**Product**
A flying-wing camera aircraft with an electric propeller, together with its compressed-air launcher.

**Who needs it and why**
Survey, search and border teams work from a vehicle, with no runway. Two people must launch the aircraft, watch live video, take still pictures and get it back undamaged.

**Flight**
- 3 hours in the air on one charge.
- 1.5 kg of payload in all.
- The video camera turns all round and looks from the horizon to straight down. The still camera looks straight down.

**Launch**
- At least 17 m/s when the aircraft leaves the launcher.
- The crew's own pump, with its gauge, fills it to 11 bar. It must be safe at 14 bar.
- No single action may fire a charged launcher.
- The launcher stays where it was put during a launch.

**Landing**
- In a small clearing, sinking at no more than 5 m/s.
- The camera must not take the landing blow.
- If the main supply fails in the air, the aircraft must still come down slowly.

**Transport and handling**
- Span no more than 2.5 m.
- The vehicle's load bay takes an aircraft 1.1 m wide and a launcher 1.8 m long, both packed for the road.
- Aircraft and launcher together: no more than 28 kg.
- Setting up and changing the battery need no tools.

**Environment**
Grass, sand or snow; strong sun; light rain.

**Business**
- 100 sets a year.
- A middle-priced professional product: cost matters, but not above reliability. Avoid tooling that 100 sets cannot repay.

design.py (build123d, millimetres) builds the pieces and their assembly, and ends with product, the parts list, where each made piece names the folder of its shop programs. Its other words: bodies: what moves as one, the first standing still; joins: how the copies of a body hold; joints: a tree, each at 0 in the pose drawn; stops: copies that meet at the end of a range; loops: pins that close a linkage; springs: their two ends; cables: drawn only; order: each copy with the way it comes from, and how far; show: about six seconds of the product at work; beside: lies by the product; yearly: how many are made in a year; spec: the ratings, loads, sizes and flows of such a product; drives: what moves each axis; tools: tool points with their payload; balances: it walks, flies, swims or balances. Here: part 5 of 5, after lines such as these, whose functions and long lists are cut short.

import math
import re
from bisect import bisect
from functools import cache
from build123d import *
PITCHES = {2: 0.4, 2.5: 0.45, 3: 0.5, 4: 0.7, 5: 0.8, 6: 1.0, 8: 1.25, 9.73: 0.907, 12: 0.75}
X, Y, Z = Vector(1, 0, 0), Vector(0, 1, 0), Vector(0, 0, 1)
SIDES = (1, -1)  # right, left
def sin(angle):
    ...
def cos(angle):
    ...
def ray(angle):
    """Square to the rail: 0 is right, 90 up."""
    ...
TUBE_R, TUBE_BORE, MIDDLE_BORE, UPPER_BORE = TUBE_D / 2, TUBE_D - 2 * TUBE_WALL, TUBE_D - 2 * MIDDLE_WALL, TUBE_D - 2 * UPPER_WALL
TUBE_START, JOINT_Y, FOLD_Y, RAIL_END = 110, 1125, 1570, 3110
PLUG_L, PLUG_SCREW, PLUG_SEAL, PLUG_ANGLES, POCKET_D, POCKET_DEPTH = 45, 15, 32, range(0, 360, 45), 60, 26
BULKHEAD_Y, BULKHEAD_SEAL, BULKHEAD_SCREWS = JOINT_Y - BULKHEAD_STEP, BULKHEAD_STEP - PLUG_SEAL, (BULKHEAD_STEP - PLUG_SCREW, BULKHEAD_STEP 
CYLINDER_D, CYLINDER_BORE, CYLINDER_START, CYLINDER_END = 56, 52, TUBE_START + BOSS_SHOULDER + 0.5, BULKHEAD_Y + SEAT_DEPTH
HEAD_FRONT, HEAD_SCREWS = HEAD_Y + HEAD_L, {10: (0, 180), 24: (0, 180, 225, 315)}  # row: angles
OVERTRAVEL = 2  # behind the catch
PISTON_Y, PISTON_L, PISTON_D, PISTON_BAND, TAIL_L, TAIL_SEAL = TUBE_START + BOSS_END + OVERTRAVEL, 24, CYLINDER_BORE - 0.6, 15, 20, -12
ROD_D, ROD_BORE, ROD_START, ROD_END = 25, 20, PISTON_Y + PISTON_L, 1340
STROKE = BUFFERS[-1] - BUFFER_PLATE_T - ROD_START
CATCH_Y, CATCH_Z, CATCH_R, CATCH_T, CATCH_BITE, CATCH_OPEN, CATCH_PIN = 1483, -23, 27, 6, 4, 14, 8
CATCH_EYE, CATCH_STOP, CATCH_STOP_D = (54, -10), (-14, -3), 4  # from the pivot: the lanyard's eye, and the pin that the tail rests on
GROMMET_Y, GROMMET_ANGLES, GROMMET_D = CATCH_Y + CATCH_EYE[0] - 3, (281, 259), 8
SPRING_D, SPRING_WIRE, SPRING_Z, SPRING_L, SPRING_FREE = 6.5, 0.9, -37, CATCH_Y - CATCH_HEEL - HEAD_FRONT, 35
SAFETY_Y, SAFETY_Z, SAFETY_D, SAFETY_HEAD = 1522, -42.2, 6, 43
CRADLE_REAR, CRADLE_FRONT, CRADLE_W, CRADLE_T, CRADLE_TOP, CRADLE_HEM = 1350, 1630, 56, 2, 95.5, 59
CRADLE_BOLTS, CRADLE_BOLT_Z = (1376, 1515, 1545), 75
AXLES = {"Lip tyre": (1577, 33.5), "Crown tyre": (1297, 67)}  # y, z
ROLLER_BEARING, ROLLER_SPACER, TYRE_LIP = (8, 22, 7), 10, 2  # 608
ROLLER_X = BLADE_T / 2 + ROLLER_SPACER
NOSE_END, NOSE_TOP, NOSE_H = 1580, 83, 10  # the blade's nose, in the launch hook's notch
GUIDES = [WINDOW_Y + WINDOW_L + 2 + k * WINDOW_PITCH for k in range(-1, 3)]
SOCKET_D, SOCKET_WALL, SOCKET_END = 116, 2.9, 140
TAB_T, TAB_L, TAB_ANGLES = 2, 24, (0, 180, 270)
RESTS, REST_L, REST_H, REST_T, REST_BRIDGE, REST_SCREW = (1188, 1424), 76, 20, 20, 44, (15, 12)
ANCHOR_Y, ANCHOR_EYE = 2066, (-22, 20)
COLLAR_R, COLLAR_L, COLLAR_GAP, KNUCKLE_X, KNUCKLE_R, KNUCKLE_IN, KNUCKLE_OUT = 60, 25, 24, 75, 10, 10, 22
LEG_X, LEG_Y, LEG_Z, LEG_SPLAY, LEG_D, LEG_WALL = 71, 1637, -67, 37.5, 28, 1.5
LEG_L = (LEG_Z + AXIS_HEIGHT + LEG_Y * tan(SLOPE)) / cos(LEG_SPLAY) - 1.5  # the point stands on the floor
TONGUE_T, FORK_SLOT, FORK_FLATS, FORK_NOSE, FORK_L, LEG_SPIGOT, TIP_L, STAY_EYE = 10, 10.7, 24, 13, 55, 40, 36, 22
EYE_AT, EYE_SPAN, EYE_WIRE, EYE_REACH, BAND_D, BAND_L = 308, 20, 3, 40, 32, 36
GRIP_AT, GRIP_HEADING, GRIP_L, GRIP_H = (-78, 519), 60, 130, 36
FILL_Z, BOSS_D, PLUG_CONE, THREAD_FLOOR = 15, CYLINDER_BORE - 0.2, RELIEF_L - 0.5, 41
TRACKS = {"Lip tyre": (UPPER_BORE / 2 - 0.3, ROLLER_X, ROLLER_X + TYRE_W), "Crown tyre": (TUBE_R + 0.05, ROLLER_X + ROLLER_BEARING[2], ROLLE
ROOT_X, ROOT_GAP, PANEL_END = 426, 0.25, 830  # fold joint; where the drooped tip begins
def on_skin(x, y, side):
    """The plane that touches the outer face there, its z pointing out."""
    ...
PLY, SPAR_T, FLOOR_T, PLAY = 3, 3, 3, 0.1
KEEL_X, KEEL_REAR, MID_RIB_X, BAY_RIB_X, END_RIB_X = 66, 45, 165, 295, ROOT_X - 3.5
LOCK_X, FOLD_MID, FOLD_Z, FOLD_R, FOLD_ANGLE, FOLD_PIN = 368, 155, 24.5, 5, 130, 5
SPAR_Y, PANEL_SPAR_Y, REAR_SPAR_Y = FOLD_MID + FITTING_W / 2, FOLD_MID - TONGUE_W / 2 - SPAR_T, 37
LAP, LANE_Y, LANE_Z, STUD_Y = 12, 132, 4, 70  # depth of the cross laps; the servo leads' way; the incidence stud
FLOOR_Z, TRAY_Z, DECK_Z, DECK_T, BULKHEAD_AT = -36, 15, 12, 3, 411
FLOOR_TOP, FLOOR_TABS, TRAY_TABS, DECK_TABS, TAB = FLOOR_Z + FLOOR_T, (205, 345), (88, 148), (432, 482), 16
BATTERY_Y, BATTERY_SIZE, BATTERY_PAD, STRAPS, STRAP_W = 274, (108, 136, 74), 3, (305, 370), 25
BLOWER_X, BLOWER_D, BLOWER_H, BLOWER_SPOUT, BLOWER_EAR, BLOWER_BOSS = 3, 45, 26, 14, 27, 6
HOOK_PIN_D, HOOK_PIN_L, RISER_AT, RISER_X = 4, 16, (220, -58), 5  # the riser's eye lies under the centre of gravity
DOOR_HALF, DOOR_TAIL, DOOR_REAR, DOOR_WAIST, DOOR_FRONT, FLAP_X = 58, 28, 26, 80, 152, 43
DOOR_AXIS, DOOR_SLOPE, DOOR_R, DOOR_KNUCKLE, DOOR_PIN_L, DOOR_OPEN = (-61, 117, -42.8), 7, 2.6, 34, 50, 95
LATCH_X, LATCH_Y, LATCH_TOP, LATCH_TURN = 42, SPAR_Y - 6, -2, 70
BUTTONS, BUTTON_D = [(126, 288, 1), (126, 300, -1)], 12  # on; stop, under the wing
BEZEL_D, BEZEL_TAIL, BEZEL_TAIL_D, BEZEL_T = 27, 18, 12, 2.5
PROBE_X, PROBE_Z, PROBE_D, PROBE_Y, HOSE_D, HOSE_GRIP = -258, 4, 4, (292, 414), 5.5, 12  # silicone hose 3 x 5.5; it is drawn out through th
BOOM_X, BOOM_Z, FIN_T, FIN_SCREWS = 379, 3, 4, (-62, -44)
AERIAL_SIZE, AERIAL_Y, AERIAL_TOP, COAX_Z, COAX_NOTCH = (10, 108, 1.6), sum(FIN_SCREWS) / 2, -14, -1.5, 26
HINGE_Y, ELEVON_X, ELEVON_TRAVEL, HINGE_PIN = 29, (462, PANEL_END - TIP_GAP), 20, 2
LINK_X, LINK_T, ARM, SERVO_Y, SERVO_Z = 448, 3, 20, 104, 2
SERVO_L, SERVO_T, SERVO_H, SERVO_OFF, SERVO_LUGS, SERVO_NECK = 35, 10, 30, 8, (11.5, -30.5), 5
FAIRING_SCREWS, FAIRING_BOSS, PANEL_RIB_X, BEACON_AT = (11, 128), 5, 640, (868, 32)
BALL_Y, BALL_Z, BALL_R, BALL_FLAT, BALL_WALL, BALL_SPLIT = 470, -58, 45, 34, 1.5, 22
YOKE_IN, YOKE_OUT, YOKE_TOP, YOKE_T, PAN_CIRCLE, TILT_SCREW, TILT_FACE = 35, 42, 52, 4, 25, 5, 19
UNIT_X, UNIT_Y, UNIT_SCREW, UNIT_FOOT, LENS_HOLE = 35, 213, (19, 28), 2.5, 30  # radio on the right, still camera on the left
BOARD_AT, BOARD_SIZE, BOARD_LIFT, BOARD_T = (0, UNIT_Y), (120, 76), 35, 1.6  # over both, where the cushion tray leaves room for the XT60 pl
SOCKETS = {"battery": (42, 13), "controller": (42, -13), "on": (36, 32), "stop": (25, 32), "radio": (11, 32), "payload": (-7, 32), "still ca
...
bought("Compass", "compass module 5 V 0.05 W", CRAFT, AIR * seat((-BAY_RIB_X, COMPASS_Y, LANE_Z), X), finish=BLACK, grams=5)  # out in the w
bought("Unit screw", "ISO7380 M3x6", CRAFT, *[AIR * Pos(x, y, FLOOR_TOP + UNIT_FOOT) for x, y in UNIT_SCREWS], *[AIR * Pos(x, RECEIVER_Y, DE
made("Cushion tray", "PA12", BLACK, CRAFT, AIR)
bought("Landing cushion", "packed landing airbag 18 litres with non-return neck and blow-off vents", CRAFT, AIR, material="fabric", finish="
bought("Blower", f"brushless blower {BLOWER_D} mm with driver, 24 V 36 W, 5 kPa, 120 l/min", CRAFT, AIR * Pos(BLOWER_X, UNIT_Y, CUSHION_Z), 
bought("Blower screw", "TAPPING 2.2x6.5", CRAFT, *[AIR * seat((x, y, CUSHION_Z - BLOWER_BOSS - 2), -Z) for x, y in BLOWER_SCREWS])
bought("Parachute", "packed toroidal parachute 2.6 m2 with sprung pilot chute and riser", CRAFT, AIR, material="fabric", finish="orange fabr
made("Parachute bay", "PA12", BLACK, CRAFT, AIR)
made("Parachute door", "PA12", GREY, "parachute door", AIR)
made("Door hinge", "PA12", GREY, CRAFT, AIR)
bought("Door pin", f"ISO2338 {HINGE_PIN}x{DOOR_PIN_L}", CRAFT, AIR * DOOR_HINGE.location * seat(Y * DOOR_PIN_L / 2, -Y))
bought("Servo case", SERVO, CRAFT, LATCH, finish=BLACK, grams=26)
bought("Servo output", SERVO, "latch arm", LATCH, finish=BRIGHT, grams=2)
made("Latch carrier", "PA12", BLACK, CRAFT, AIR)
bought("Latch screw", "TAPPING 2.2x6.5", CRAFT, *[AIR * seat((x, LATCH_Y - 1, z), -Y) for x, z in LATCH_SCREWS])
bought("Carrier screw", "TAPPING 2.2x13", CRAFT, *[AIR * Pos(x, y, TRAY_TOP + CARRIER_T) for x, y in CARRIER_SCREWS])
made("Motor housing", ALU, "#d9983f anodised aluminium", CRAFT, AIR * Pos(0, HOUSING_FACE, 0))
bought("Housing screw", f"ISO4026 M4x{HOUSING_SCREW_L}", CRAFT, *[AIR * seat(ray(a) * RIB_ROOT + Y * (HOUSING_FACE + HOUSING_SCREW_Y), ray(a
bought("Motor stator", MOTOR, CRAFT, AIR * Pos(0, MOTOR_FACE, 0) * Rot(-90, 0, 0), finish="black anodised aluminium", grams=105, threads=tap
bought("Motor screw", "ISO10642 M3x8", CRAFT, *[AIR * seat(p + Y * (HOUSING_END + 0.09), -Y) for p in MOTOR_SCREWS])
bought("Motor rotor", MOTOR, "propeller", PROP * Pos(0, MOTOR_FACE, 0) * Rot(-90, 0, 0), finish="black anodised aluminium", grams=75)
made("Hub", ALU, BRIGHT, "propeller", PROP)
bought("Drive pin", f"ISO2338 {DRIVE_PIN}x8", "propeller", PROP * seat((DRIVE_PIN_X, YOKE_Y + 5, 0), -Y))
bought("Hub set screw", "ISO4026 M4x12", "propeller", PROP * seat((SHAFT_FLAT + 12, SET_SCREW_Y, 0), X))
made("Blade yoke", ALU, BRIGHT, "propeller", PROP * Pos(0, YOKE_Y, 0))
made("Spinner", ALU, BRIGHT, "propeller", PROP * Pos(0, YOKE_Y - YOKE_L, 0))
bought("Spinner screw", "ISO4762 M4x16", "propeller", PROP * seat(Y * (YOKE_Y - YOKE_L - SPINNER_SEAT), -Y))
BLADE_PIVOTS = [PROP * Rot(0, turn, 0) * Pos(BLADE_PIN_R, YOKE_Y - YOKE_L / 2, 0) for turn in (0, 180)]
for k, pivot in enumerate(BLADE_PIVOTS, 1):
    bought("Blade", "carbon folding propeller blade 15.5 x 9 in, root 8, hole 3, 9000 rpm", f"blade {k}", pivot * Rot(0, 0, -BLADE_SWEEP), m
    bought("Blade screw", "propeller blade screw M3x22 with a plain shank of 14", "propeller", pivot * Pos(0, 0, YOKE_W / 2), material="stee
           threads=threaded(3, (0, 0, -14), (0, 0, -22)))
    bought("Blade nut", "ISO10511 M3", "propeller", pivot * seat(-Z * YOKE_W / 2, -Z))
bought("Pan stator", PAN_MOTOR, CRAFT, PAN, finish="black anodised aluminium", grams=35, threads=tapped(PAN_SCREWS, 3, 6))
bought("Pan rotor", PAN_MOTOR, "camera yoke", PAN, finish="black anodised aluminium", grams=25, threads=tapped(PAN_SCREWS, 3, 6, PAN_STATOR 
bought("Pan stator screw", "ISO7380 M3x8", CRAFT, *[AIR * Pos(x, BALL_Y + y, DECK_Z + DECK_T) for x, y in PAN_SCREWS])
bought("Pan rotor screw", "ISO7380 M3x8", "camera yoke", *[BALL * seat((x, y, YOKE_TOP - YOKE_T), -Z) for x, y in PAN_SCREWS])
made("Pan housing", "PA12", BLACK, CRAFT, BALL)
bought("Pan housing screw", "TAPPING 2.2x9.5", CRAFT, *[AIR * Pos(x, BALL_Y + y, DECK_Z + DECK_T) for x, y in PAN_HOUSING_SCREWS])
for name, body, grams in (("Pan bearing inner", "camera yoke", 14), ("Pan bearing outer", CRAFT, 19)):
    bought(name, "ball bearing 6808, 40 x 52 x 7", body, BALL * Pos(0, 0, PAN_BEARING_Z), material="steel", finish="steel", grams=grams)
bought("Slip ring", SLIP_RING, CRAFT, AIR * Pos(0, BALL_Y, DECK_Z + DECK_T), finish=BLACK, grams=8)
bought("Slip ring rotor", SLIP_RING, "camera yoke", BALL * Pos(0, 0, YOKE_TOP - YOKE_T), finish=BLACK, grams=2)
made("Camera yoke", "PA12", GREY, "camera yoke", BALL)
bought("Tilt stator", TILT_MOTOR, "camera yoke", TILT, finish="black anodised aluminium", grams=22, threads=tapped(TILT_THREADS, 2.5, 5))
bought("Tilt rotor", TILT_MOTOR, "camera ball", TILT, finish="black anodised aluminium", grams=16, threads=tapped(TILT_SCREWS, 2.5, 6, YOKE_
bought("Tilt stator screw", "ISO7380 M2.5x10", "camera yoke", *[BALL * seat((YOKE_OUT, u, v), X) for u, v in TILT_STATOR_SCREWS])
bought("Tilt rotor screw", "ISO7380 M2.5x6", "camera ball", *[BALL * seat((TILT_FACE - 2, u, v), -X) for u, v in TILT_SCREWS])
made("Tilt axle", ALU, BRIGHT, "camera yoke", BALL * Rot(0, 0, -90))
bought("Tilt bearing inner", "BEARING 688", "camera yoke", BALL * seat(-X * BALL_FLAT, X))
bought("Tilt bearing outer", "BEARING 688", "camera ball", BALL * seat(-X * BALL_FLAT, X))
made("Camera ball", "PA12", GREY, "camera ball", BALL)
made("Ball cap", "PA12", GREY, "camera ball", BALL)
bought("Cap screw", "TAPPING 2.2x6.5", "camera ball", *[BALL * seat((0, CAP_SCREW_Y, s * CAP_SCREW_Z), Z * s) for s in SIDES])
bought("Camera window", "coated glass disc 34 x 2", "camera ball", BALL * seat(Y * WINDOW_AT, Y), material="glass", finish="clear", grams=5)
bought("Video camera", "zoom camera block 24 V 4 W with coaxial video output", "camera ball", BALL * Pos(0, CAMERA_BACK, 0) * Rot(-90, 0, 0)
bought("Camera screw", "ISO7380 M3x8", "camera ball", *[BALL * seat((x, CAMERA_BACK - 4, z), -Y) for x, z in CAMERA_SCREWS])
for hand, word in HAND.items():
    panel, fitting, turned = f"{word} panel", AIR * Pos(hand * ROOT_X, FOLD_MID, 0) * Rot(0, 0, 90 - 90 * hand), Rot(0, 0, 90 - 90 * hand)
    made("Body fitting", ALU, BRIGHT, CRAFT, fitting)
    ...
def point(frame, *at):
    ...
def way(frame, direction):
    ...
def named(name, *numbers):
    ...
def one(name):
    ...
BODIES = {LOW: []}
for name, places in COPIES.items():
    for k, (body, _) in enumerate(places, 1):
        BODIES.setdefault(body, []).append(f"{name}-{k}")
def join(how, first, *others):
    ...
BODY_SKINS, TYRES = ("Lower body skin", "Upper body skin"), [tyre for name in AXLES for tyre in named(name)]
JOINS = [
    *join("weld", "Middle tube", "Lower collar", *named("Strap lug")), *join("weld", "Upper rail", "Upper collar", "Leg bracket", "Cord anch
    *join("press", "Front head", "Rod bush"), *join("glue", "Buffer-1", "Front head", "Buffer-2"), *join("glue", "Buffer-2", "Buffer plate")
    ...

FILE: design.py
for k, word in enumerate(HAND.values(), 1):
    skins = f"Lower panel skin {word}", f"Upper panel skin {word}"
    JOINS += [
        *join("glue", f"Leg tube-{k}", f"Leg fork-{k}", f"Leg tip-{k}"), *join("glue", f"Mid rib-{k}", "Centre spar"), *join("glue", f"Fin-{k}", f"Aerial-{k}"),
        *join("glue", f"Keel-{k}", f"Lock block-{k}"), *join("press", f"Lock block-{k}", f"Lid insert-{k}"), *join("press", f"Body fitting-{k}", f"Fold pin-{k}"),
        *join("glue", *skins), *[j for skin in skins for j in join("glue", skin, *[f"{n}-{k}" for n in ("Panel spar", "Rear spar", "Root rib", "Panel nose rib", "Panel rib")])],
        *join("glue", f"Panel spar-{k}", f"Panel rib-{k}"), *join("glue", skins[0], f"Servo frame {word}"), *join("glue", f"Wing tip {word}", f"Beacon-{k}"),
        *join("glue", f"Root rib-{k}", f"Incidence stud-{k}", f"Root hinge pin-{k}", f"Wing connector-{k}"),
        *join("glue", f"Elevon {word}", f"Tip hinge pin-{k}"), *join("press", f"Pushrod-{k}", *named("Clevis pin", 2 * k - 1, 2 * k))]


def joint(name, kind, on, moves, frame, at, axis, span=None, **more):
    return {"name": name, "type": kind, "on": on, "moves": moves, "at": point(frame, *at), "axis": way(frame, axis), **({"range": list(span)} if span else {}), **more}


SAFETY_OUT, LOCK_OUT, FLIGHT, LOCK_TURNS, LEG_FOLD = 95, 55, 1080, 30 * 360, 90
BLADES_LEVEL = PROP_ANGLE - 180
ARMED = {"propeller": BLADES_LEVEL, "safety pin": SAFETY_OUT, "catch": CATCH_OPEN}
AIRBORNE = {**ARMED, "launch": STROKE, "lift-off": FLIGHT}
JOINTS = [
    joint("safety pin", "slide", LOW, "safety pin", RAIL, (0, SAFETY_Y, SAFETY_Z), -X, (0, SAFETY_OUT), comes_out=True),
    joint("catch", "hinge", LOW, "catch", RAIL, (0, CATCH_Y, CATCH_Z), -X, (0, CATCH_OPEN), after={"safety pin": SAFETY_OUT}),
    joint("launch", "slide", LOW, "pusher", RAIL, (0, PISTON_Y, 0), Y, (-OVERTRAVEL, STROKE), after=ARMED),
    *[joint(body, "hinge", "pusher", body, RAIL, (s * (ROLLER_X + ROLLER_BEARING[2] / 2), *AXLES[name]), X) for body, (name, s) in ROLLERS.items()],
    joint("lift-off", "slide", "pusher", CRAFT, RAIL, (0, NOSE_END, NOSE_TOP), Y, (0, FLIGHT), comes_out=True, holds_by="load", after={**ARMED, "launch": STROKE}),
    joint("lock pin", "slide", LOW, "lock pin", RAIL, (KNUCKLE_X, FOLD_Y, 0), Z, (0, LOCK_OUT), comes_out=True),
    joint("rail fold", "hinge", LOW, UP, RAIL, (-KNUCKLE_X, FOLD_Y, 0), Z, (0, 180), holds_by=["Lock pin-1", "Upper collar-1"],
          after={"lift-off": FLIGHT, "lock pin": LOCK_OUT, "right leg": LEG_FOLD, "left leg": LEG_FOLD}),
    joint("propeller", "hinge", CRAFT, "propeller", AIR, (0, MOTOR_FACE, 0), Y, after={k: v for k, v in AIRBORNE.items() if k != "propeller"}),
    *[joint(f"blade {k}", "hinge", "propeller", f"blade {k}", pivot, (0, 0, 0), -Z, (-BLADE_SWEEP, BLADE_FOLD - BLADE_SWEEP), holds_by="load", after=AIRBORNE)
      for k, pivot in enumerate(BLADE_PIVOTS, 1)],
    joint("camera pan", "hinge", CRAFT, "camera yoke", BALL, (0, 0, YOKE_TOP + PAN_ROTOR), Z),
    joint("camera tilt", "hinge", "camera yoke", "camera ball", BALL, (0, 0, 0), X, (-105, 15)),
    joint("parachute latch", "hinge", CRAFT, "latch arm", AIR, (LATCH_X, LATCH_Y, LATCH_Z), Z, (0, LATCH_TURN)),
    joint("parachute door", "hinge", CRAFT, "parachute door", AIR, DOOR_AXIS, DOOR_HINGE.y_dir, (0, DOOR_OPEN), holds_by=["Servo output-1", "Parachute door-1"], after={**AIRBORNE, "parachute latch": LATCH_TURN})]
STOPS = [("catch", CATCH_OPEN, "Catch", "Middle tube"), ("catch", 0, "Catch", "Catch stop"), ("launch", -OVERTRAVEL, "Seal collar", "Rear plug"), ("launch", STROKE, "Piston", "Buffer plate"),
         ("lift-off", 0, "Launch hook", "Pusher blade"), ("rail fold", 0, "Upper collar", "Lower collar"), ("rail fold", 180, "Upper collar", "Lower collar"),
         ("parachute door", DOOR_OPEN, "Parachute door", "Door hinge")]
LOOPS = []
DRIVES = [{"joint": "launch", "by": ["Cylinder-1", "Piston-1"], "rated": 2330, "peak": 2920, "speed": 19000},
          {"joint": "propeller", "by": ["Motor stator-1", "Motor rotor-1"], "rated": 0.7, "peak": 0.8, "speed": 42000},  # peak: at 30 A from the battery
          {"joint": "camera pan", "by": ["Pan stator-1", "Pan rotor-1"], "rated": 0.08, "peak": 0.15, "speed": 300},
          {"joint": "camera tilt", "by": ["Tilt stator-1", "Tilt rotor-1"], "rated": 0.04, "peak": 0.07, "speed": 300},
          {"joint": "parachute latch", "by": ["Servo case-1", "Servo output-1"], "rated": 0.4, "peak": 0.7, "speed": 400}]
for k, (hand, word) in enumerate(HAND.items(), 1):
    JOINTS += [
        joint(f"{word} leg", "hinge", UP, f"{word} leg", LEGS[hand], (0, 0, 0), X * hand, (0, LEG_FOLD), holds_by="hand"),  # spread, its stay holds it on its stop; unhooked, it swings
        joint(f"{word} fold", "hinge", CRAFT, f"{word} panel", AIR, (hand * ROOT_X, FOLD_MID, FOLD_Z), -Y * hand, (0, FOLD_ANGLE), holds_by=[f"Wing lock-{k}", f"Panel fitting-{k}"],
              after={f"{word} lock": LOCK_TURNS}),
        joint(f"{word} lock", "screw", f"{word} panel", f"{word} lock", AIR, (hand * LOCK_X, FOLD_MID, 0), Z, (0, LOCK_TURNS), pitch=PITCHES[5], comes_out=True),
        joint(f"{word} servo", "hinge", f"{word} panel", f"{word} servo arm", AIR, (hand * (LINK_X + SERVO_NECK), SERVO_Y, SERVO_Z), X, (-ELEVON_TRAVEL, ELEVON_TRAVEL)),
        joint(f"{word} pushrod", "hinge", f"{word} servo arm", f"{word} pushrod", AIR, (hand * LINK_X, SERVO_Y, SERVO_Z + ARM), X),
        joint(f"{word} elevon", "hinge", f"{word} panel", f"{word} elevon", AIR, (hand * LINK_X, HINGE_Y, 0), X)]
    STOPS += [(f"{word} leg", angle, f"Leg fork-{k}", "Leg bracket") for angle in (0, LEG_FOLD)] + [(f"{word} fold", angle, f"Panel fitting-{k}", f"Body fitting-{k}") for angle in (0, FOLD_ANGLE)]
    STOPS += [(f"blade {k}", angle - BLADE_SWEEP, f"Blade-{k}", "Blade yoke") for angle in (0, BLADE_FOLD)]
    LOOPS.append({"between": [f"{word} pushrod", f"{word} elevon"], "at": point(AIR, hand * LINK_X, HINGE_Y, ARM), "axis": way(AIR, X)})
    DRIVES.append({"joint": f"{word} servo", "by": [f"Servo case-{k + 1}", f"Servo output-{k + 1}"], "rated": 0.4, "peak": 0.7, "speed": 400})


def put(frame, direction, travel, *names, **more):
    """A step for each of the names; a list of names goes in as one step."""
    return [{"put": [n if n[0] == "@" else one(n) for n in ([name] if isinstance(name, str) else name)], "from": way(frame, direction), "travel": travel, **more} for name in names]


def steer(frame, name, *moves, **more):
    """A way in of several straight moves, told from its place outward."""
    return [{"put": [name], "path": [[round(move.length * v, 3) for v in way(frame, move)] for move in moves], **more}]


def fasten(name, *numbers, travel=25, back=False):
    """Screws, nuts and pins go in along their own axis."""
    return [s for k in numbers or range(1, len(COPIES[name]) + 1) for s in put(COPIES[name][k - 1][1], -Z if back else Z, travel, f"{name}-{k}")]


def group(name, first, *steps):
    return [{"group": name, "steps": [{"put": [n if n[0] == "@" else one(n) for n in ([first] if isinstance(first, str) else first)]}, *[s for some in steps for s in some]]}]


def stretched(*names):
    return [{"put": [one(n)], "in_place": "opened"} for n in names]


def leg_steps(k, hand):
    leg = LEGS[hand]
    return [*group(f"eye {k}", f"Cord eye-{k}", fasten("Eye back nut", 2 * k - 1, 2 * k, travel=45, back=True)),
            *group(f"leg {k}", f"Leg tube-{k}", put(leg, Y, 850, f"Leg band-{k}"), put(leg, -Y, 50, f"Leg fork-{k}"), put(leg, Y, 50, f"Leg tip-{k}"), put(leg, -X, 45, f"@eye {k}"),
                   fasten("Eye nut", 2 * k - 1, 2 * k, travel=10)),
            *put(leg, Y, 40, f"@leg {k}"), *put(leg, Z, 30, f"Leg washer-{k}"), *fasten("Leg bolt", k, travel=45), *fasten("Leg nut", k, travel=18)]


def panel_steps(k, hand, word):
    n, out = (lambda name: f"{name}-{k}"), X * hand
    return [
        *group(f"spar {k}", n("Panel spar"), put(AIR, Y, 20, n("Panel fitting")), fasten("Panel fitting bolt", 2 * k - 1, 2 * k), fasten("Panel fitting nut", 2 * k - 1, 2 * k, travel=10), put(AIR, Z, 30, n("Panel rib"))),
        *group(f"root rib {k}", n("Root rib"), put(AIR, -out, 10, n("Incidence stud")), put(AIR, out, 15, n("Root hinge pin"), n("Wing connector"))),
        *group(f"servo {k}", f"Servo cover {word}", put(AIR, Z, 25, [f"Servo case-{k + 1}", f"Servo output-{k + 1}"]), fasten("Servo screw", 2 * k - 1, 2 * k, travel=12)),
        *group(f"tip {k}", f"Wing tip {word}", put(COPIES["Beacon"][k - 1][1], Z, 10, n("Beacon"))),
        *group(f"elevon {k}", f"Elevon {word}", put(AIR, out, 15, n("Tip hinge pin"))),
        *group(f"panel {k}", f"Lower panel skin {word}", put(AIR, Z, 40, f"@spar {k}", n("Rear spar"), n("Panel nose rib"), f"Servo frame {word}", n("Elevon horn")),
               put(AIR, -out, 20, f"@root rib {k}"), put(AIR, Z, 45, f"Upper panel skin {word}"), put(AIR, -Z, 45, f"@servo {k}"), fasten("Cover screw", 2 * k - 1, 2 * k, travel=10),
               put(AIR, out, 15, f"@elevon {k}"), fasten("Elevon screw", k, travel=10), put(AIR, out, 40, f"@tip {k}"), fasten("Tip screw", 2 * k - 1, 2 * k, travel=12),
               put(AIR, Z, 15, n("Pushrod")), fasten("Clevis pin", 2 * k - 1, 2 * k, travel=10), put(AIR, Z, 40, f"Servo fairing {word}"), fasten("Fairing screw", 2 * k - 1, 2 * k))]


BALL_STEPS = [
    *group("ball", "Camera ball", put(BALL, X, 25, ["Tilt stator", "Tilt rotor"]), fasten("Tilt rotor screw", travel=10), put(BALL, -X, 10, ["Tilt bearing outer", "Tilt bearing inner"]),
           put(BALL, Y, 70, "Video camera"), fasten("Camera screw", travel=15), put(BALL, Y, 30, "Ball cap"), fasten("Cap screw", travel=12), put(BALL, Y, 8, "Camera window")),
    *group("camera head", "Camera yoke", put(BALL, Z, 20, ["Pan stator", "Pan rotor"]), fasten("Pan rotor screw", travel=12), put(BALL, -Z, 70, "@ball"), put(BALL, -X, 15, "Tilt axle"), fasten("Tilt stator screw", travel=14),
           put(BALL, Z, 25, ["Pan bearing outer", "Pan bearing inner"], "Pan housing"))]
AIRCRAFT_STEPS = [
    *group("keel plate", "Keel plate", put(AIR, Z, 10, "Battery stop", named("Battery pad")), put(AIR, -Z, 10, "Floor doubler")),
    *group("tray", "Tray", put(AIR, Z, 20, "Motor controller", "Lock post"), fasten("Lid insert", 3, travel=10)),
    *group("compass rib", "Bay nose rib-2", put(AIR, X, 10, "Compass")),
    *group("centre spar", "Centre spar", put(AIR, Y, 15, "Launch hook"), put(AIR, -Y, 20, named("Body fitting")), fasten("Body fitting bolt", travel=40), fasten("Body fitting nut", travel=14)),
    *group("latch", "Latch carrier", put(AIR, -Y, 20, ["Servo case-1", "Servo output-1"]), fasten("Latch screw", travel=10)),
    *group("cushion", "Cushion tray", put(AIR, -Z, 20, "Blower"), fasten("Blower screw", travel=10), put(AIR, Z, 30, "Landing cushion", "Battery lid")),
    *[step for k in (1, 2) for step in group(f"fin {k}", f"Fin-{k}", put(AIR, -Z, 120, f"Aerial-{k}"))],
    *group("frame", "Keel-1", put(AIR, -X, 20, "@keel plate", "@tray", "Front bulkhead", "Camera deck", "Keel-2"), put(AIR, X, 20, "Lock block-1"), put(AIR, -X, 20, "Lock block-2"),
           fasten("Lid insert", 1, 2, travel=10), put(AIR, -Z, 150, "@centre spar"), fasten("Hook pin", travel=20), put(AIR, Z, 70, named("Mid rib"))),
    *group("motor", "Motor housing", put(AIR, Y, 80, ["Motor stator", "Motor rotor"]), fasten("Motor screw", travel=12)),

    *group("upper skin", "Upper body skin", put(AIR, -Z, 20, "Hatch ring"), put(AIR, Z, 10, "Button bezel"), fasten("On button", travel=22), fasten("Button nut", 1, travel=20)),
    *BALL_STEPS, *[s for k, (hand, word) in enumerate(HAND.items(), 1) for s in panel_steps(k, hand, word)],
    *group("propeller", "Blade yoke", *[put(pivot, X, 20, f"Blade-{k}") for k, pivot in enumerate(BLADE_PIVOTS, 1)], fasten("Blade screw", travel=26), fasten("Blade nut", travel=10)),
    *group("probe", "Probe socket", put(AIR, Y, 90, "Air probe")),
    *group("hub", "Hub", fasten("Drive pin", travel=10)),
    *group("aircraft", "Lower body skin", fasten("Stop button", travel=22), fasten("Button nut", 2, travel=20), put(AIR, Z, 160, "Parachute bay", "@frame", "Tail frame", named("End rib"), named("Body nose rib"), named("Bay rib"), "Bay nose rib-1", "@compass rib"),
           put(AIR, -Z, 90, "@camera head"), fasten("Pan stator screw", travel=12), fasten("Pan housing screw", travel=12), put(AIR, Z, 30, ["Slip ring", "Slip ring rotor"]), put(AIR, Z, 80, "@upper skin"),
           put(AIR, -Z, 15, named("Belly rest")), put(AIR, Y, 40, "@probe"), put(AIR, -Y, 100, "Fin boom right", "Fin boom left"), put(AIR, -Z, 25, "@fin 1", "@fin 2"), fasten("Fin screw", travel=18),
           put(AIR, X, 80, "@panel 1"), put(AIR, -X, 80, "@panel 2"), fasten("Fold pin", back=True), fasten("Wing lock", travel=30),
           put(AIR, -Y, 70, "@motor"), fasten("Housing screw", travel=20),
           put(AIR, -Y, 20, "@hub"), fasten("Hub set screw", travel=20), put(AIR, -Y, 20, "@propeller", "Spinner"), fasten("Spinner screw"),
           put(AIR, Z, 115, "Autopilot", "Radio", "Still camera"), fasten("Autopilot screw", travel=70), steer(AIR, "Satellite receiver-1", 6 * Z, 35 * Y, 60 * Z), fasten("Unit screw", travel=42),
           fasten("Board spacer", travel=45), put(AIR, Z, 70, "Power board"), fasten("Board screw", travel=18), put(AIR, Z, 105, "@latch"), fasten("Carrier screw", travel=16),
           put(AIR, -Z, 70, "Parachute"), steer(AIR, "Parachute door-1", -7 * X, -40 * Z, turn={"at": point(AIR, LATCH_X - 3, LATCH_Y - ARM, LATCH_Z - 8), "axis": way(AIR, -Y), "angle": 6}),
           put(AIR * DOOR_HINGE.location, -Z, 15, "Door hinge"), fasten("Door pin", travel=55),
           steer(AIR, "Battery-1", 9.5 * Z, -20 * Y, 100 * Z), [{"put": [strap], "in_place": "threaded"} for strap in named("Battery strap")],
           put(AIR, Z, 50, "@cushion", "Tail lid", "Nose hatch"), fasten("Lid screw", travel=14), fasten("Hatch screw", travel=14))]
ORDER = [
    {"put": ["Middle tube-1"]}, *put(RAIL, Y, 40, "Lower collar"), *put(RAIL, -Z, 10, named("Strap lug")), *fasten("Lug screw", travel=12),
    *group("catch", "Catch block", fasten("Catch stop", travel=40), put(RAIL, Y, 60, "Catch"), fasten("Catch pin", travel=40), put(RAIL, -Y, 35, "Catch spring")),
    *group("front head", "Front head", put(RAIL, -Y, 35, "Rod bush"), put(RAIL, -Y, 15, *named("Buffer"), "Buffer plate"), put(RAIL, Y, 15, "@catch"), fasten("Catch block screw", travel=65)),
    *group("piston", "Piston", put(RAIL, -Y, 40, "Piston band", "Seal collar"), stretched("Piston seal"), put(RAIL, -Y, 10, "Seal cap"), fasten("Seal screw", travel=16)),
    *[step for k, (tyre, (name, s)) in enumerate(zip(TYRES, ROLLERS.values()), 1) for step in group(
        f"roller {k}", tyre, put(RAIL, X * s * (TRACKS[name][1] - TRACKS[name][2]), 10, [f"Roller bearing outer-{k}", f"Roller bearing inner-{k}"]))],
    *group("blade", "Pusher blade", put(RAIL, X, 30, named("Roller axle")),
           *[put(RAIL, X * s, 25, f"Roller spacer-{k}", f"@roller {k}") + put(RAIL, -Z, 14, f"Roller clip-{k}") for k, (_, s) in enumerate(ROLLERS.values(), 1)]),
    *group("air drive", "Pusher rod", put(RAIL, Y, 45, "Rod fork"), fasten("Rod pin", 3, 4, travel=28), put(RAIL, -Y, 1400, "@front head"),
           put(RAIL, Z, 50, "@blade"), fasten("Rod pin", 5, 6, travel=28), put(RAIL, -Y, 45, "@piston"), fasten("Rod pin", 1, 2, travel=28)),
    *put(RAIL, Y, 1450, "@air drive"), *fasten("Head screw", travel=20), *fasten("Grommet", travel=8),
    *group("bulkhead", "Reservoir bulkhead", stretched("Plug seal-2", "Cylinder seal"), put(RAIL, -Y, 25, "Cylinder")),
    *group("rear plug", "Rear plug", stretched("Plug seal-1", "Boss seal"), put(RAIL, -Y, 40, "Filling valve")),
    *group("reservoir", "Lower tube", put(RAIL, Y, 960, "@bulkhead"), fasten("Bulkhead screw", *range(1, 9), travel=16), put(RAIL, -Y, 90, "@rear plug")),
    *put(RAIL, -Y, 990, "@reservoir"), *fasten("Bulkhead screw", *range(9, 17), travel=16),
    *group("foot", "Foot socket", put(RAIL, -Y, 20, "Foot")), *put(RAIL, -Y, 110, "@foot"), *fasten("Eye tab", travel=8), *fasten("Plug screw", travel=20),
    *fasten("Relief valve", travel=14), *put(RAIL, Z, 120, "Valve box"), *fasten("Box screw", travel=14), *put(RAIL, Z, 8, "Label plate"),
    *put(RAIL, -X, 90, "Safety pin"), *[s for hand, word in HAND.items() for s in put(RAIL, (hand, 0, 1), 20, f"Rear deck {word}")],
    *group("upper rail", "Upper rail", put(RAIL, -Z, 60, "Leg bracket", "Cord anchor"), put(RAIL, -Y, 30, "Upper collar"), *[put(RAIL, Y, RAIL_END - y + 40, f"Guide ring-{k}") for k, y in enumerate(GUIDES, 1)],
           fasten("Guide screw", travel=16), *[put(RAIL, (hand, 0, 1), 20, f"Middle deck {word}", f"Nose deck {word}") for hand, word in HAND.items()], *[leg_steps(k, hand) for k, hand in enumerate(SIDES, 1)]),
    *put(RAIL, Y, 40, "@upper rail"), *fasten("Fold bolt", travel=65), *fasten("Fold nut", travel=18), *put(RAIL, Z, 55, "Lock pin"),
    *put(RAIL, Z, 45, named("Slider"), named("Cradle spacer") + named("Tail spacer"), "Cradle"), *fasten("Cradle bolt", travel=70), *fasten("Cradle nut", travel=12), *put(RAIL, Z, 20, named("Rear pad") + named("Front pad")),
    *AIRCRAFT_STEPS, *steer(RAIL, "@aircraft", 20 * Y, 250 * Z), *put(Location(), Z, 60, "Grip")]


def cable(d, finish, *runs):
    """runs: (body, frame, point, point, ...). A point may carry its direction; otherwise the cable heads from the point before to the point after."""
    stops = [(body, frame, p) for body, frame, *points in runs for p in points]
    at, through = [Vector(point(frame, *p[:3])) for _, frame, p in stops], []
    for k, (body, frame, p) in enumerate(stops):
        heading = (at[k] - at[max(k - 1, 0)] if k else at[1] - at[0]).normalized() + (at[k + 1] - at[k] if k + 1 < len(at) else at[k] - at[k - 1]).normalized()
        through.append([body, point(frame, *p[:3]), way(frame, p[3]) if len(p) > 3 else way(Location(), heading)])
    return {"d": d, "finish": finish, "through": through}


def pair(*runs, apart=(0.45, 0.3, 0.45)):
    """Two single cores side by side."""
    return [cable(CORE_D, colour, *[(body, frame, *[(*(c + s * a for c, a in zip(p, apart)), *p[3:]) for p in points]) for body, frame, *points in runs])
            for s, colour in zip(SIDES, ("red rubber", "black rubber"))]


def plug(name, dy=0.0, dx=0.0, rise=12):
    """A lead's first two points: up from its socket on the power board."""
    x, y = BOARD_AT[0] + SOCKETS[name][0] + dx, BOARD_AT[1] + SOCKETS[name][1] + dy
    return [(x, y, BOARD_Z + BOARD_T + z, Z) for z in (0, rise)]


def wire(d, *points, finish="black rubber"):
    return cable(d, finish, (CRAFT, AIR, *points))


def inline_plug(body, a, b, d=5):
    """A mated plug and socket in a lead."""
    return cable(d, "white plastic", (body, AIR, a, b))


def part_way(a, b, length):
    return tuple(Vector(a) + (Vector(b) - Vector(a)).normalized() * length)


def stay_link(d, half, a, b):
    """A link in a stay from a to b, as two bows."""
    a, b = Vector(a), Vector(b)
    out = (b - a).cross(Z).normalized()
    return [cable(d, "zinc steel", (LOW, RAIL, (*a, out * s), *[tuple(a + (b - a) * t + out * (half * s)) for t in (0.2, 0.8)], (*b, out * -s))) for s in SIDES]


# Launcher: two wire stays hold the legs back, a braced cord holds them together, and a lanyard pulls the catch.
# The stays are unhooked to fold the legs. The lanyard is knotted under one grommet and runs through the catch's eye; 50 N at the grip open the catch.
CORD_D, SLEEVE_D, SLEEVE_L, BLUE, RED = 8, 17, 42, "#1d3f7d fabric", "#a01845 fabric"
STAY_LOOP, FERRULE_D, FERRULE_L = 36, 6, 14  # each end of a stay is a loop, closed by a ferrule
STAY_LINKS = (2, 4, STAY_LOOP + FERRULE_L, 71), (5, 9, 67, 119), (2, 4, 115, 136)  # wire, half width, from, to: an eye on the foot's side, the snap hook 50 x 5 that opens by hand, and the stay's own eye
TAB_EYE_Y, TAB_EYE_R, KNOT = TUBE_START + PLUG_SCREW + TAB_L, SOCKET_D / 2 + TAB_T, (0, 1653, -226)
CORD_FOOT, CORD_HEAD = (0, 180, -72), (0, ANCHOR_Y + ANCHOR_EYE[0] - 24, -TUBE_R - ANCHOR_EYE[1] - 14)
CABLES = [
    cable(3, "blackened steel", (LOW, RAIL, (0, TAB_EYE_Y, -TAB_EYE_R + 1, -Z), (0, TAB_EYE_Y + 8, -TAB_EYE_R - 13), CORD_FOOT)),
    cable(3, RED, ("pusher", RAIL, (CRADLE_W / 2 + 1.5, 1422, CRADLE_BOLT_Z - 2), (CRADLE_W / 2 + 2, CRADLE_REAR, 70), (24, 1338, 72), (26, 1290, 70))),  # draws the cradle back to the catch
    cable(SLEEVE_D, BLUE, (LOW, RAIL, CORD_FOOT, part_way(CORD_FOOT, KNOT, SLEEVE_L))),
    cable(CORD_D, BLUE, (LOW, RAIL, CORD_FOOT), (UP, RAIL, KNOT)),
    cable(CORD_D, BLUE, (UP, RAIL, KNOT, CORD_HEAD, (REST_T + 2, ANCHOR_Y + ANCHOR_EYE[0] - 12, -TUBE_R - ANCHOR_EYE[1] - 5), *[(x, ANCHOR_Y + ANCHOR_EYE[0], -TUBE_R - ANCHOR_EYE[1], -X) for x in (REST_T / 2 + 1, -REST_T / 2)])),
    cable(3, RED, (LOW, RAIL, *[(*(ray(GROMMET_ANGLES[0]) * r + Y * GROMMET_Y), -ray(GROMMET_ANGLES[0])) for r in (TUBE_R + 2, TUBE_R - 5)]),
          ("catch", RAIL, *[(s * (CATCH_T / 2 + 0.5), CATCH_Y + CATCH_EYE[0], CATCH_Z + CATCH_EYE[1], -X) for s in SIDES]),
          (LOW, RAIL, *[(*(ray(GROMMET_ANGLES[1]) * r + Y * GROMMET_Y), ray(GROMMET_ANGLES[1])) for r in (TUBE_R - 5, TUBE_R + 2)], (-12, 1556, -72), (-12, 1598, -76), (-15, 1604, -95), (-15, 1561, -102), (-15, 1500, -115), (-15, 1404, -153), (-15, 1234, -214),
           (-15, 1061, -251), (-15, 959, -279), (-15, 798, -298), (-8, 620, -308)), (LOW, COPIES["Grip"][0][1], (0, GRIP_L + 8, GRIP_H / 2 + 3), (0, GRIP_L - 8, GRIP_H / 2, -Y))),
    cable(3, RED, (LOW, COPIES["Grip"][0][1], *[((11.6 + a / 120) * cos(a), GRIP_L - 14, GRIP_H / 2 + (11.6 + a / 120) * sin(a)) for a in range(0, 631, 45)]))]  # its tail, wound round the grip's neck
for hand, word in HAND.items():
    leg, eye = f"{word} leg", point(RAIL.inverse() * LEGS[hand], 3 - EYE_REACH, EYE_AT, 0)
    sleeve, tip, round_tip = part_way(eye, KNOT, 28), RAIL.inverse() * LEGS[hand] * Pos(0, LEG_L - STAY_EYE, 0), LEG_D / 2 + 1.5
    ends = (hand * (TAB_EYE_R + 1), TAB_EYE_Y + 2, 0), point(tip, 0, 0, -hand * round_tip)
    ferrules = [[part_way(a, b, start + d) for d in (0, FERRULE_L)] for a, b, start in ((*ends, STAY_LOOP), (*ends[::-1], STAY_LOOP), (*ends, STAY_LINKS[-1][3]))]
    CABLES += [
        cable(2, "zinc steel", (LOW, RAIL, ends[0], ferrules[0][0])), cable(2, "zinc steel", (LOW, RAIL, ferrules[2][0]), (leg, RAIL, ends[1])),
        *[cable(FERRULE_D, "zinc steel", (body, RAIL, *at)) for body, at in zip((LOW, leg, LOW), ferrules)],
        *[bow for d, half, a, b in STAY_LINKS for bow in stay_link(d, half, part_way(*ends, a), part_way(*ends, b))],
        cable(2, "zinc steel", (LOW, RAIL, ends[0], (hand * (TAB_EYE_R + 10), TAB_EYE_Y + 4, 5), (hand * (TAB_EYE_R + 16), TAB_EYE_Y + 16, -4), ferrules[0][0])),
        cable(2, "zinc steel", (leg, RAIL, ferrules[1][0], *[point(tip, round_tip * sin(a), 0, hand * round_tip * cos(a)) for a in (110, 75, 40, 5)])),
        cable(3, "blackened steel", (leg, RAIL, part_way(eye, KNOT, 7), sleeve)), cable(SLEEVE_D - 2, BLUE, (leg, RAIL, sleeve, part_way(sleeve, KNOT, SLEEVE_L))),
        cable(CORD_D, BLUE, (leg, RAIL, sleeve), (UP, RAIL, KNOT)), cable(CORD_D + 4, BLUE, (UP, RAIL, KNOT, part_way(KNOT, eye, SLEEVE_L + 12)))]

# Aircraft. Supply rails, all on the power board:
#   BAT      22.2 V, 34 A peak, from the battery by two 3.3 mm2 leads and an XT60 plug
#   SWITCHED 22.2 V, 4 A peak, from BAT through a 5 A fuse, the on button and the stop button in series; feeds the converters of RIGHT, LEFT and RESERVE, and BACKED
#   RADIO, HEAD, STILL  22.2 V, from SWITCHED through a 1 A fuse each, so that a short in the payload leaves the flight controls running
#   BLOWER   22.2 V, 1.6 A, from SWITCHED through a 2 A fuse
#   MOTOR    22.2 V, held to 30 A by the controller's limiter, from BAT through three MOSFETs that are on only while SWITCHED is: so the stop button cuts motor, elevons and camera head
#   RIGHT, LEFT  5 V, 2 A each, a converter to a wing: its servo (1.5 A at stall) and its beacon (0.1 A)
#   CHUTE    5 V, 2 A, from its own converter: the latch servo (1.5 A at stall)
#   LOGIC    5 V, 1 A, from its own converter: autopilot, satellite receiver and compass (0.5 A)
#   RESERVE  11.6 V, five 5 F cells in series, charged in a minute by a 12 V converter; the autopilot reads it, and allows no launch under 11 V
#   BACKED   SWITCHED or RESERVE, through a diode each; feeds the converters of CHUTE and LOGIC. If the supply fails, the 30 J down to 7.6 V hold both at 5 V
#            for 2.7 s with the latch servo stalled, and for 10 s without it; in flight the autopilot opens the latch at once
# The buttons have JST VH plugs, the other 22 V leads JST XH and the 5 V leads JST PH, each with its own number of pins; only the two buttons, which are in series, can be swapped.
# Loads, their drivers and their cables:
#   propeller motor: motor controller (60 A; XT60 from MOTOR, throttle lead from the board), three phase leads with bullet plugs, through the tail frame's duct
#   elevon servos and beacons: autopilot outputs, by the wing sockets; a four-core lead with a loop of slack goes to the connector at each fold,
#     and servo and beacon have their own plugs behind the servo cover and in the tip's spigot
#   parachute latch servo: autopilot output, by the latch socket; cushion blower: its own driver, started by an autopilot output, by the blower socket
#   pan motor: its own driver and encoder, on the serial bus of the payload socket; tilt motor and video camera: the same, four cores through the slip ring
#   video: coaxial cable from the camera through the slip ring straight to the radio
#   aerials: a coaxial cable from the radio to each fin, with a plug in the boom; the wing and its metal never shade both
#   radio: a serial port of the autopilot; still camera: its shutter output; satellite receiver and compass: direct leads; air probe: silicone hose to the autopilot
POWER_D, PHASE_D, LEAD_D, THIN_D, CORE_D, COAX_D, XT60_D, XT60_H = 3.5, 2.5, 2.5, 1.6, 1, 1.8, 8, 28.5
CONTROLLER_Z, CONTROLLER_ENDS, PILOT_Z, PILOT_FRONT, UNIT_FRONT = TRAY_TOP + 6, [CONTROLLER_AT[1] - 28 * s for s in SIDES], TRAY_TOP + 8, PILOT_AT[1] + PILOT_SIZE[1] / 2, UNIT_Y + 35
for s, colour in zip(SIDES, ("black rubber", "red rubber")):
    battery, controller = plug("battery", s * PLUG_PITCH / 2, rise=XT60_H), plug("controller", -s * PLUG_PITCH / 2, rise=XT60_H)
    CABLES += [
        wire(POWER_D, *battery, (39 + 4 * s, 238 + 3 * s, 43.5), (39 + 4 * s, 257, 37), (39 + 4 * s, BATTERY_Y, 33, Y), finish=colour),
        wire(POWER_D, *controller, (39 + 4 * s, 188 - 3 * s, 43.5), (35 + 4 * s, SPAR_Y, 33), (31 + 3 * s, CONTROLLER_ENDS[1], CONTROLLER_Z, -Y), finish=colour),
        *[wire(XT60_D, *lead, finish="yellow plastic") for lead in (battery, controller)]]
for k, angle in enumerate((78, 90, 102)):
    (x, _, z), out = ray(angle) * (DUCT_R + 2.6), CONTROLLER_AT[0] + 5 - 5 * k
    CABLES += [wire(PHASE_D, (out, CONTROLLER_ENDS[0], CONTROLLER_Z, -Y), (out, 62, CONTROLLER_Z, -Y), (x + 3, 28, z + 1.5), (x, 10, z, -Y), (x, DUCT_END, z, -Y),
                    tuple(ray(angle) * MOTOR_D / 2 + Y * (MOTOR_FACE + 2))),
               inline_plug(CRAFT, (out, 78, CONTROLLER_Z), (out, 64, CONTROLLER_Z), 4.5)]

CABLES += [
    wire(THIN_D, *plug("throttle"), (22, 173, 26), (20, 156, 25), (19, CONTROLLER_ENDS[1], CONTROLLER_Z, -Y)),
    wire(LEAD_D, *plug("autopilot"), (-31, 172, 27), (-30, PILOT_FRONT, PILOT_Z, -Y), finish="grey rubber"),
    wire(LEAD_D, *plug("latch"), (-13, 173, 27), (-11, 162, 27), (0, 159, 16, -Z), (4, 158.5, -2), (LATCH_X + SERVO_OFF - SERVO_L, LATCH_Y - 1.5, -7, X)),
    wire(LEAD_D, *plug("blower"), (-40, 238, 31), (-32, 222, 32), (BLOWER_X - BLOWER_D / 2, UNIT_Y, 32, X)),
    wire(LEAD_D, *plug("radio"), (13, 254, 26), (17, 263, 14, -Z), (20, 262, -14, -Z), (22, UNIT_FRONT, -24, -Y)),
    wire(LEAD_D, *plug("still camera"), (-25, 254, 26), (-27, 263, 14, -Z), (-29, 262, -2, -Z), (-30, UNIT_FRONT, -12, -Y)),
    wire(LEAD_D, *plug("payload", dx=2), (-20, 250, 35), (-52, 262, 28), (-60, 285, 24, Y), (-60, 410, 24, Y), (-46, 440, 30), (-14, 466, 32), (-2, BALL_Y, DECK_Z + DECK_T + 2, -Z)),
    wire(THIN_D, *plug("payload", dx=-2), (-22, 249, 31), (-52, 260, 24), (-60, 285, 20, Y), (-60, 410, 20, Y), (-50, 438, 20), (-44, 458, 13), (-30, BALL_Y, DECK_Z - 4, X), (-17.5, BALL_Y, DECK_Z - 4, X)),
    wire(LEAD_D, (2, BALL_Y, DECK_Z + DECK_T + 2, Z), (14, 466, 32), (46, 440, 30), (60, 410, 24, -Y), (60, 290, 24, -Y), (54, 268, 14), (48, 262, -12, -Z), (46, UNIT_FRONT, -24, -Y), finish="blue rubber"),  # video
    wire(THIN_D, (-42, PILOT_FRONT, PILOT_Z, Y), (-46, 168, 28), (-60, 200, 29, Y), (-60, 410, 28, Y), (-44, 428, 24), (-18, RECEIVER_Y - 8, 22, X)),
    wire(THIN_D, (-46, PILOT_FRONT, PILOT_Z - 2, Y), (-49, 168, 24), (-56, 194, 22), (-68, 208, 16), (-120, 212, 6), (-MID_RIB_X, 212, LANE_Z), (6 - BAY_RIB_X, COMPASS_Y, LANE_Z, -X)),
    # the riser runs outside, from the notch in the door along the belly to a soft link in the hook's eye
    wire(3, (RISER_X, DOOR_FRONT - 3, -44, -Z), (RISER_X, DOOR_FRONT + 4, -51), (RISER_X, 200, -53), (RISER_X + 1, RISER_AT[0] - 4, -56), (0, *RISER_AT, -X), (-RISER_X, RISER_AT[0] - 4, -56),
         finish="white fabric"),
    wire(HOSE_D, (PROBE_X, PROBE_Y[0] + HOSE_GRIP, PROBE_Z, -Y), (PROBE_X, PROBE_Y[0] - 4, PROBE_Z, -Y), (-232, 254, 4), (-MID_RIB_X, 240, 5), (-105, 236, 12), (-68, 230, 19), (-46, 206, 26),
         (-37, 168, 30), *[(PILOT_AT[0] + NIPPLE_AT[0], PILOT_FRONT + y, TRAY_TOP + NIPPLE_AT[1], -Y) for y in (NIPPLE_L + 2, 0)], finish="clear"),
    cable(LEAD_D, "black rubber", ("camera yoke", BALL, (-SLIP_SHAFT / 2, 0, YOKE_TOP - 1.3, -X), (-33, 0, YOKE_TOP - 1.3, -X), (-40, 0, 43, -Z), (-40, 0, 24, -Z), (-48, 0, 10), (-44, 0, 0, X), (-30, 0, 0, X)),
          ("camera ball", BALL, (-14.5, 0, 0, X))),
    cable(LEAD_D, "black rubber", ("camera yoke", BALL, (SLIP_SHAFT / 2, 0, YOKE_TOP - 1.3, X), (33, 0, YOKE_TOP - 1.3, X), (40, 0, 43, -Z), (40, 0, 16, -Z), (YOKE_IN, 0, LEAD_END + 1, -X)))]
for name, (x, y, side), z in zip(("on", "stop"), BUTTONS, (16, 11)):
    CABLES += pair((CRAFT, AIR, *plug(name), (44 + 3 * side, 252, 25), (59, 266, z + 2), (61, 285, z), (68, 308, z - 4), (100, 303, 4)),
                   (CRAFT, AIR * on_skin(x, y, side).location, (0, 0, PLAY + BEZEL_T * (side > 0) - 16, Z)))
for hand, word in HAND.items():
    panel, start = f"{word} panel", [(52, 190, 27), (68, 204, 18)] if hand > 0 else [(-61, 203, 25), (-70, 203, 20)]
    lane = [(hand * x, y, LANE_Z) for x, y in ((100, 196), (116, SPAR_Y), (135, 140), (MID_RIB_X, LANE_Y), (250, 134), (BAY_RIB_X, 115), (335, 84), (370, 90), (400, 128))]
    tip = [point(span_frame(x), x, y, h) for x, y, h in ((PANEL_RIB_X, 112, 3), (PANEL_END - 45, 96, 2), (PANEL_END - 8, 94, 2), (PANEL_END + 12, 92, 2), (BEACON_AT[0], 68, 2))]
    tip = [(hand * x, y, z) for x, y, z in tip + [point(beacon_seat(), 0, y, z) for y, z in ((10, -3.2), (3, -2.8))]]
    servo, beacon = ([(hand * x, y, LANE_Z + dz) for x, y in ((ROOT_RIB_X + 6, LANE_Y), (LINK_X, 137), (462, 137), (474, 131))] for dz in (-1.5, 1.5))
    radio = [(69, 228, 4), (63, 232, -3), (52, 236, -6), (44, 238, FLOOR_TOP + 16, -Z)] if hand > 0 else [(-70, 232, 3), (-63, 241, 1), (-56, 253, -3), (-40, 255, -3), (8, 254, -5), (30, 238, FLOOR_TOP + 16, -Z)]
    coax = [(hand * x, y, z) for x, y, z in ((BOOM_X, 40, 1), (366, 66, 1), (335, 80, 1), (BAY_RIB_X, 111, 1), (250, 130, 1), (MID_RIB_X, LANE_Y - 4, 1), (131, 137, 1), (112, SPAR_Y, 1), (94, 204, 2))]
    boom = [(hand * BOOM_X, y, COAX_Z, Y) for y in (-40, -26, -12, COAX_NOTCH - 10)]
    CABLES += [
        wire(CORE_D, (hand * BOOM_X, AERIAL_Y, AERIAL_TOP, Z), (hand * BOOM_X, AERIAL_Y + 3, COAX_Z - 3), *boom[:2], finish="blue rubber"), inline_plug(CRAFT, *boom[1:3], 3.2),
        wire(COAX_D, *boom[2:], *coax, *radio, finish="blue rubber"),
        cable(LEAD_D, "black rubber", (CRAFT, AIR, *plug(f"{word} wing"), *start, *lane), (panel, AIR, (hand * (ROOT_RIB_X - 6), LANE_Y, LANE_Z, X * hand))),
        cable(LEAD_D, "black rubber", (panel, AIR, *servo, (hand * 479, SERVO_Y + SERVO_OFF, SERVO_Z, -Y))), inline_plug(panel, *servo[2:]),
        cable(LEAD_D, "black rubber", (panel, AIR, *beacon[:2], (hand * 480, 140, LANE_Z + 1.5), *tip)), inline_plug(panel, part_way(tip[2], tip[1], 12), tip[2])]

RESERVOIR = point(RAIL, 0, BULKHEAD_Y - 20, (TUBE_BORE + CYLINDER_D) / 4)
product = {
    "name": "Flying-wing camera aircraft on its compressed-air launcher",
    "yearly": 100,
    "pieces": PIECES,
    "bodies": BODIES,
    "joins": JOINS,
    "joints": JOINTS,
    "stops": [{"joint": name, "at": at, "between": [one(a), one(b)]} for name, at, a, b in STOPS],
    "loops": LOOPS,
    "drives": DRIVES,
    "tools": [{"on": "Camera deck-1", "at": point(BALL, 0, 0, 0), "payload_kg": 1.5}],
    "balances": True,  # the aircraft flies; the launcher stands on its foot and legs
    "beside": ["Grip-1"],
    "springs": [{"copy": "Catch spring-1", "from": [LOW, point(RAIL, 0, HEAD_FRONT, SPRING_Z)], "to": ["catch", point(RAIL, 0, HEAD_FRONT + SPRING_L, SPRING_Z)]}],
    "cables": CABLES,
    "order": ORDER,
    "show": [
        {"move": {"right servo": 20, "left servo": -20, "camera pan": 90, "camera tilt": -40, "propeller": BLADES_LEVEL}, "seconds": 0.8},
        {"move": {"right servo": -20, "left servo": 20, "camera pan": -90}, "seconds": 0.8},
        {"move": {"right servo": -8, "left servo": -8, "camera pan": 0, "camera tilt": 0, "safety pin": SAFETY_OUT}, "seconds": 0.6},
        {"move": {"catch": CATCH_OPEN}, "seconds": 0.3},
        {"move": {"launch": STROKE}, "seconds": 0.9, "steady": True},
        {"move": {"lift-off": FLIGHT, "blade 1": -BLADE_SWEEP, "blade 2": -BLADE_SWEEP}, "seconds": 0.7, "steady": True},
        {"move": {"propeller": 1800, "right servo": 12, "left servo": -12, "camera pan": 180, "camera tilt": -80}, "seconds": 1.6, "steady": True},
        {"move": {"parachute latch": LATCH_TURN, "blade 1": 60, "blade 2": 60}, "seconds": 0.4},
        {"move": {"parachute door": DOOR_OPEN}, "seconds": 0.5}],
    "spec": {"grams": 6500 + 15600, "volts": 22.2, "run_hours": 3,  # aircraft and launcher
             "loads": [{"in": "Lower tube-1", "bar": 14}],
             "flows": [{"of": "air", "bar": 11, "in": point(RAIL, 0, TUBE_START + POCKET_DEPTH + 13, FILL_Z), "out": RESERVOIR, "bore": 6},
                       {"of": "air", "bar": 11, "in": RESERVOIR, "out": point(RAIL, 0, PISTON_Y + 70, (ROD_D + CYLINDER_BORE) / 4), "open": {"launch": 100}, "shut": {"launch": 0}, "bore": 14}]},
}
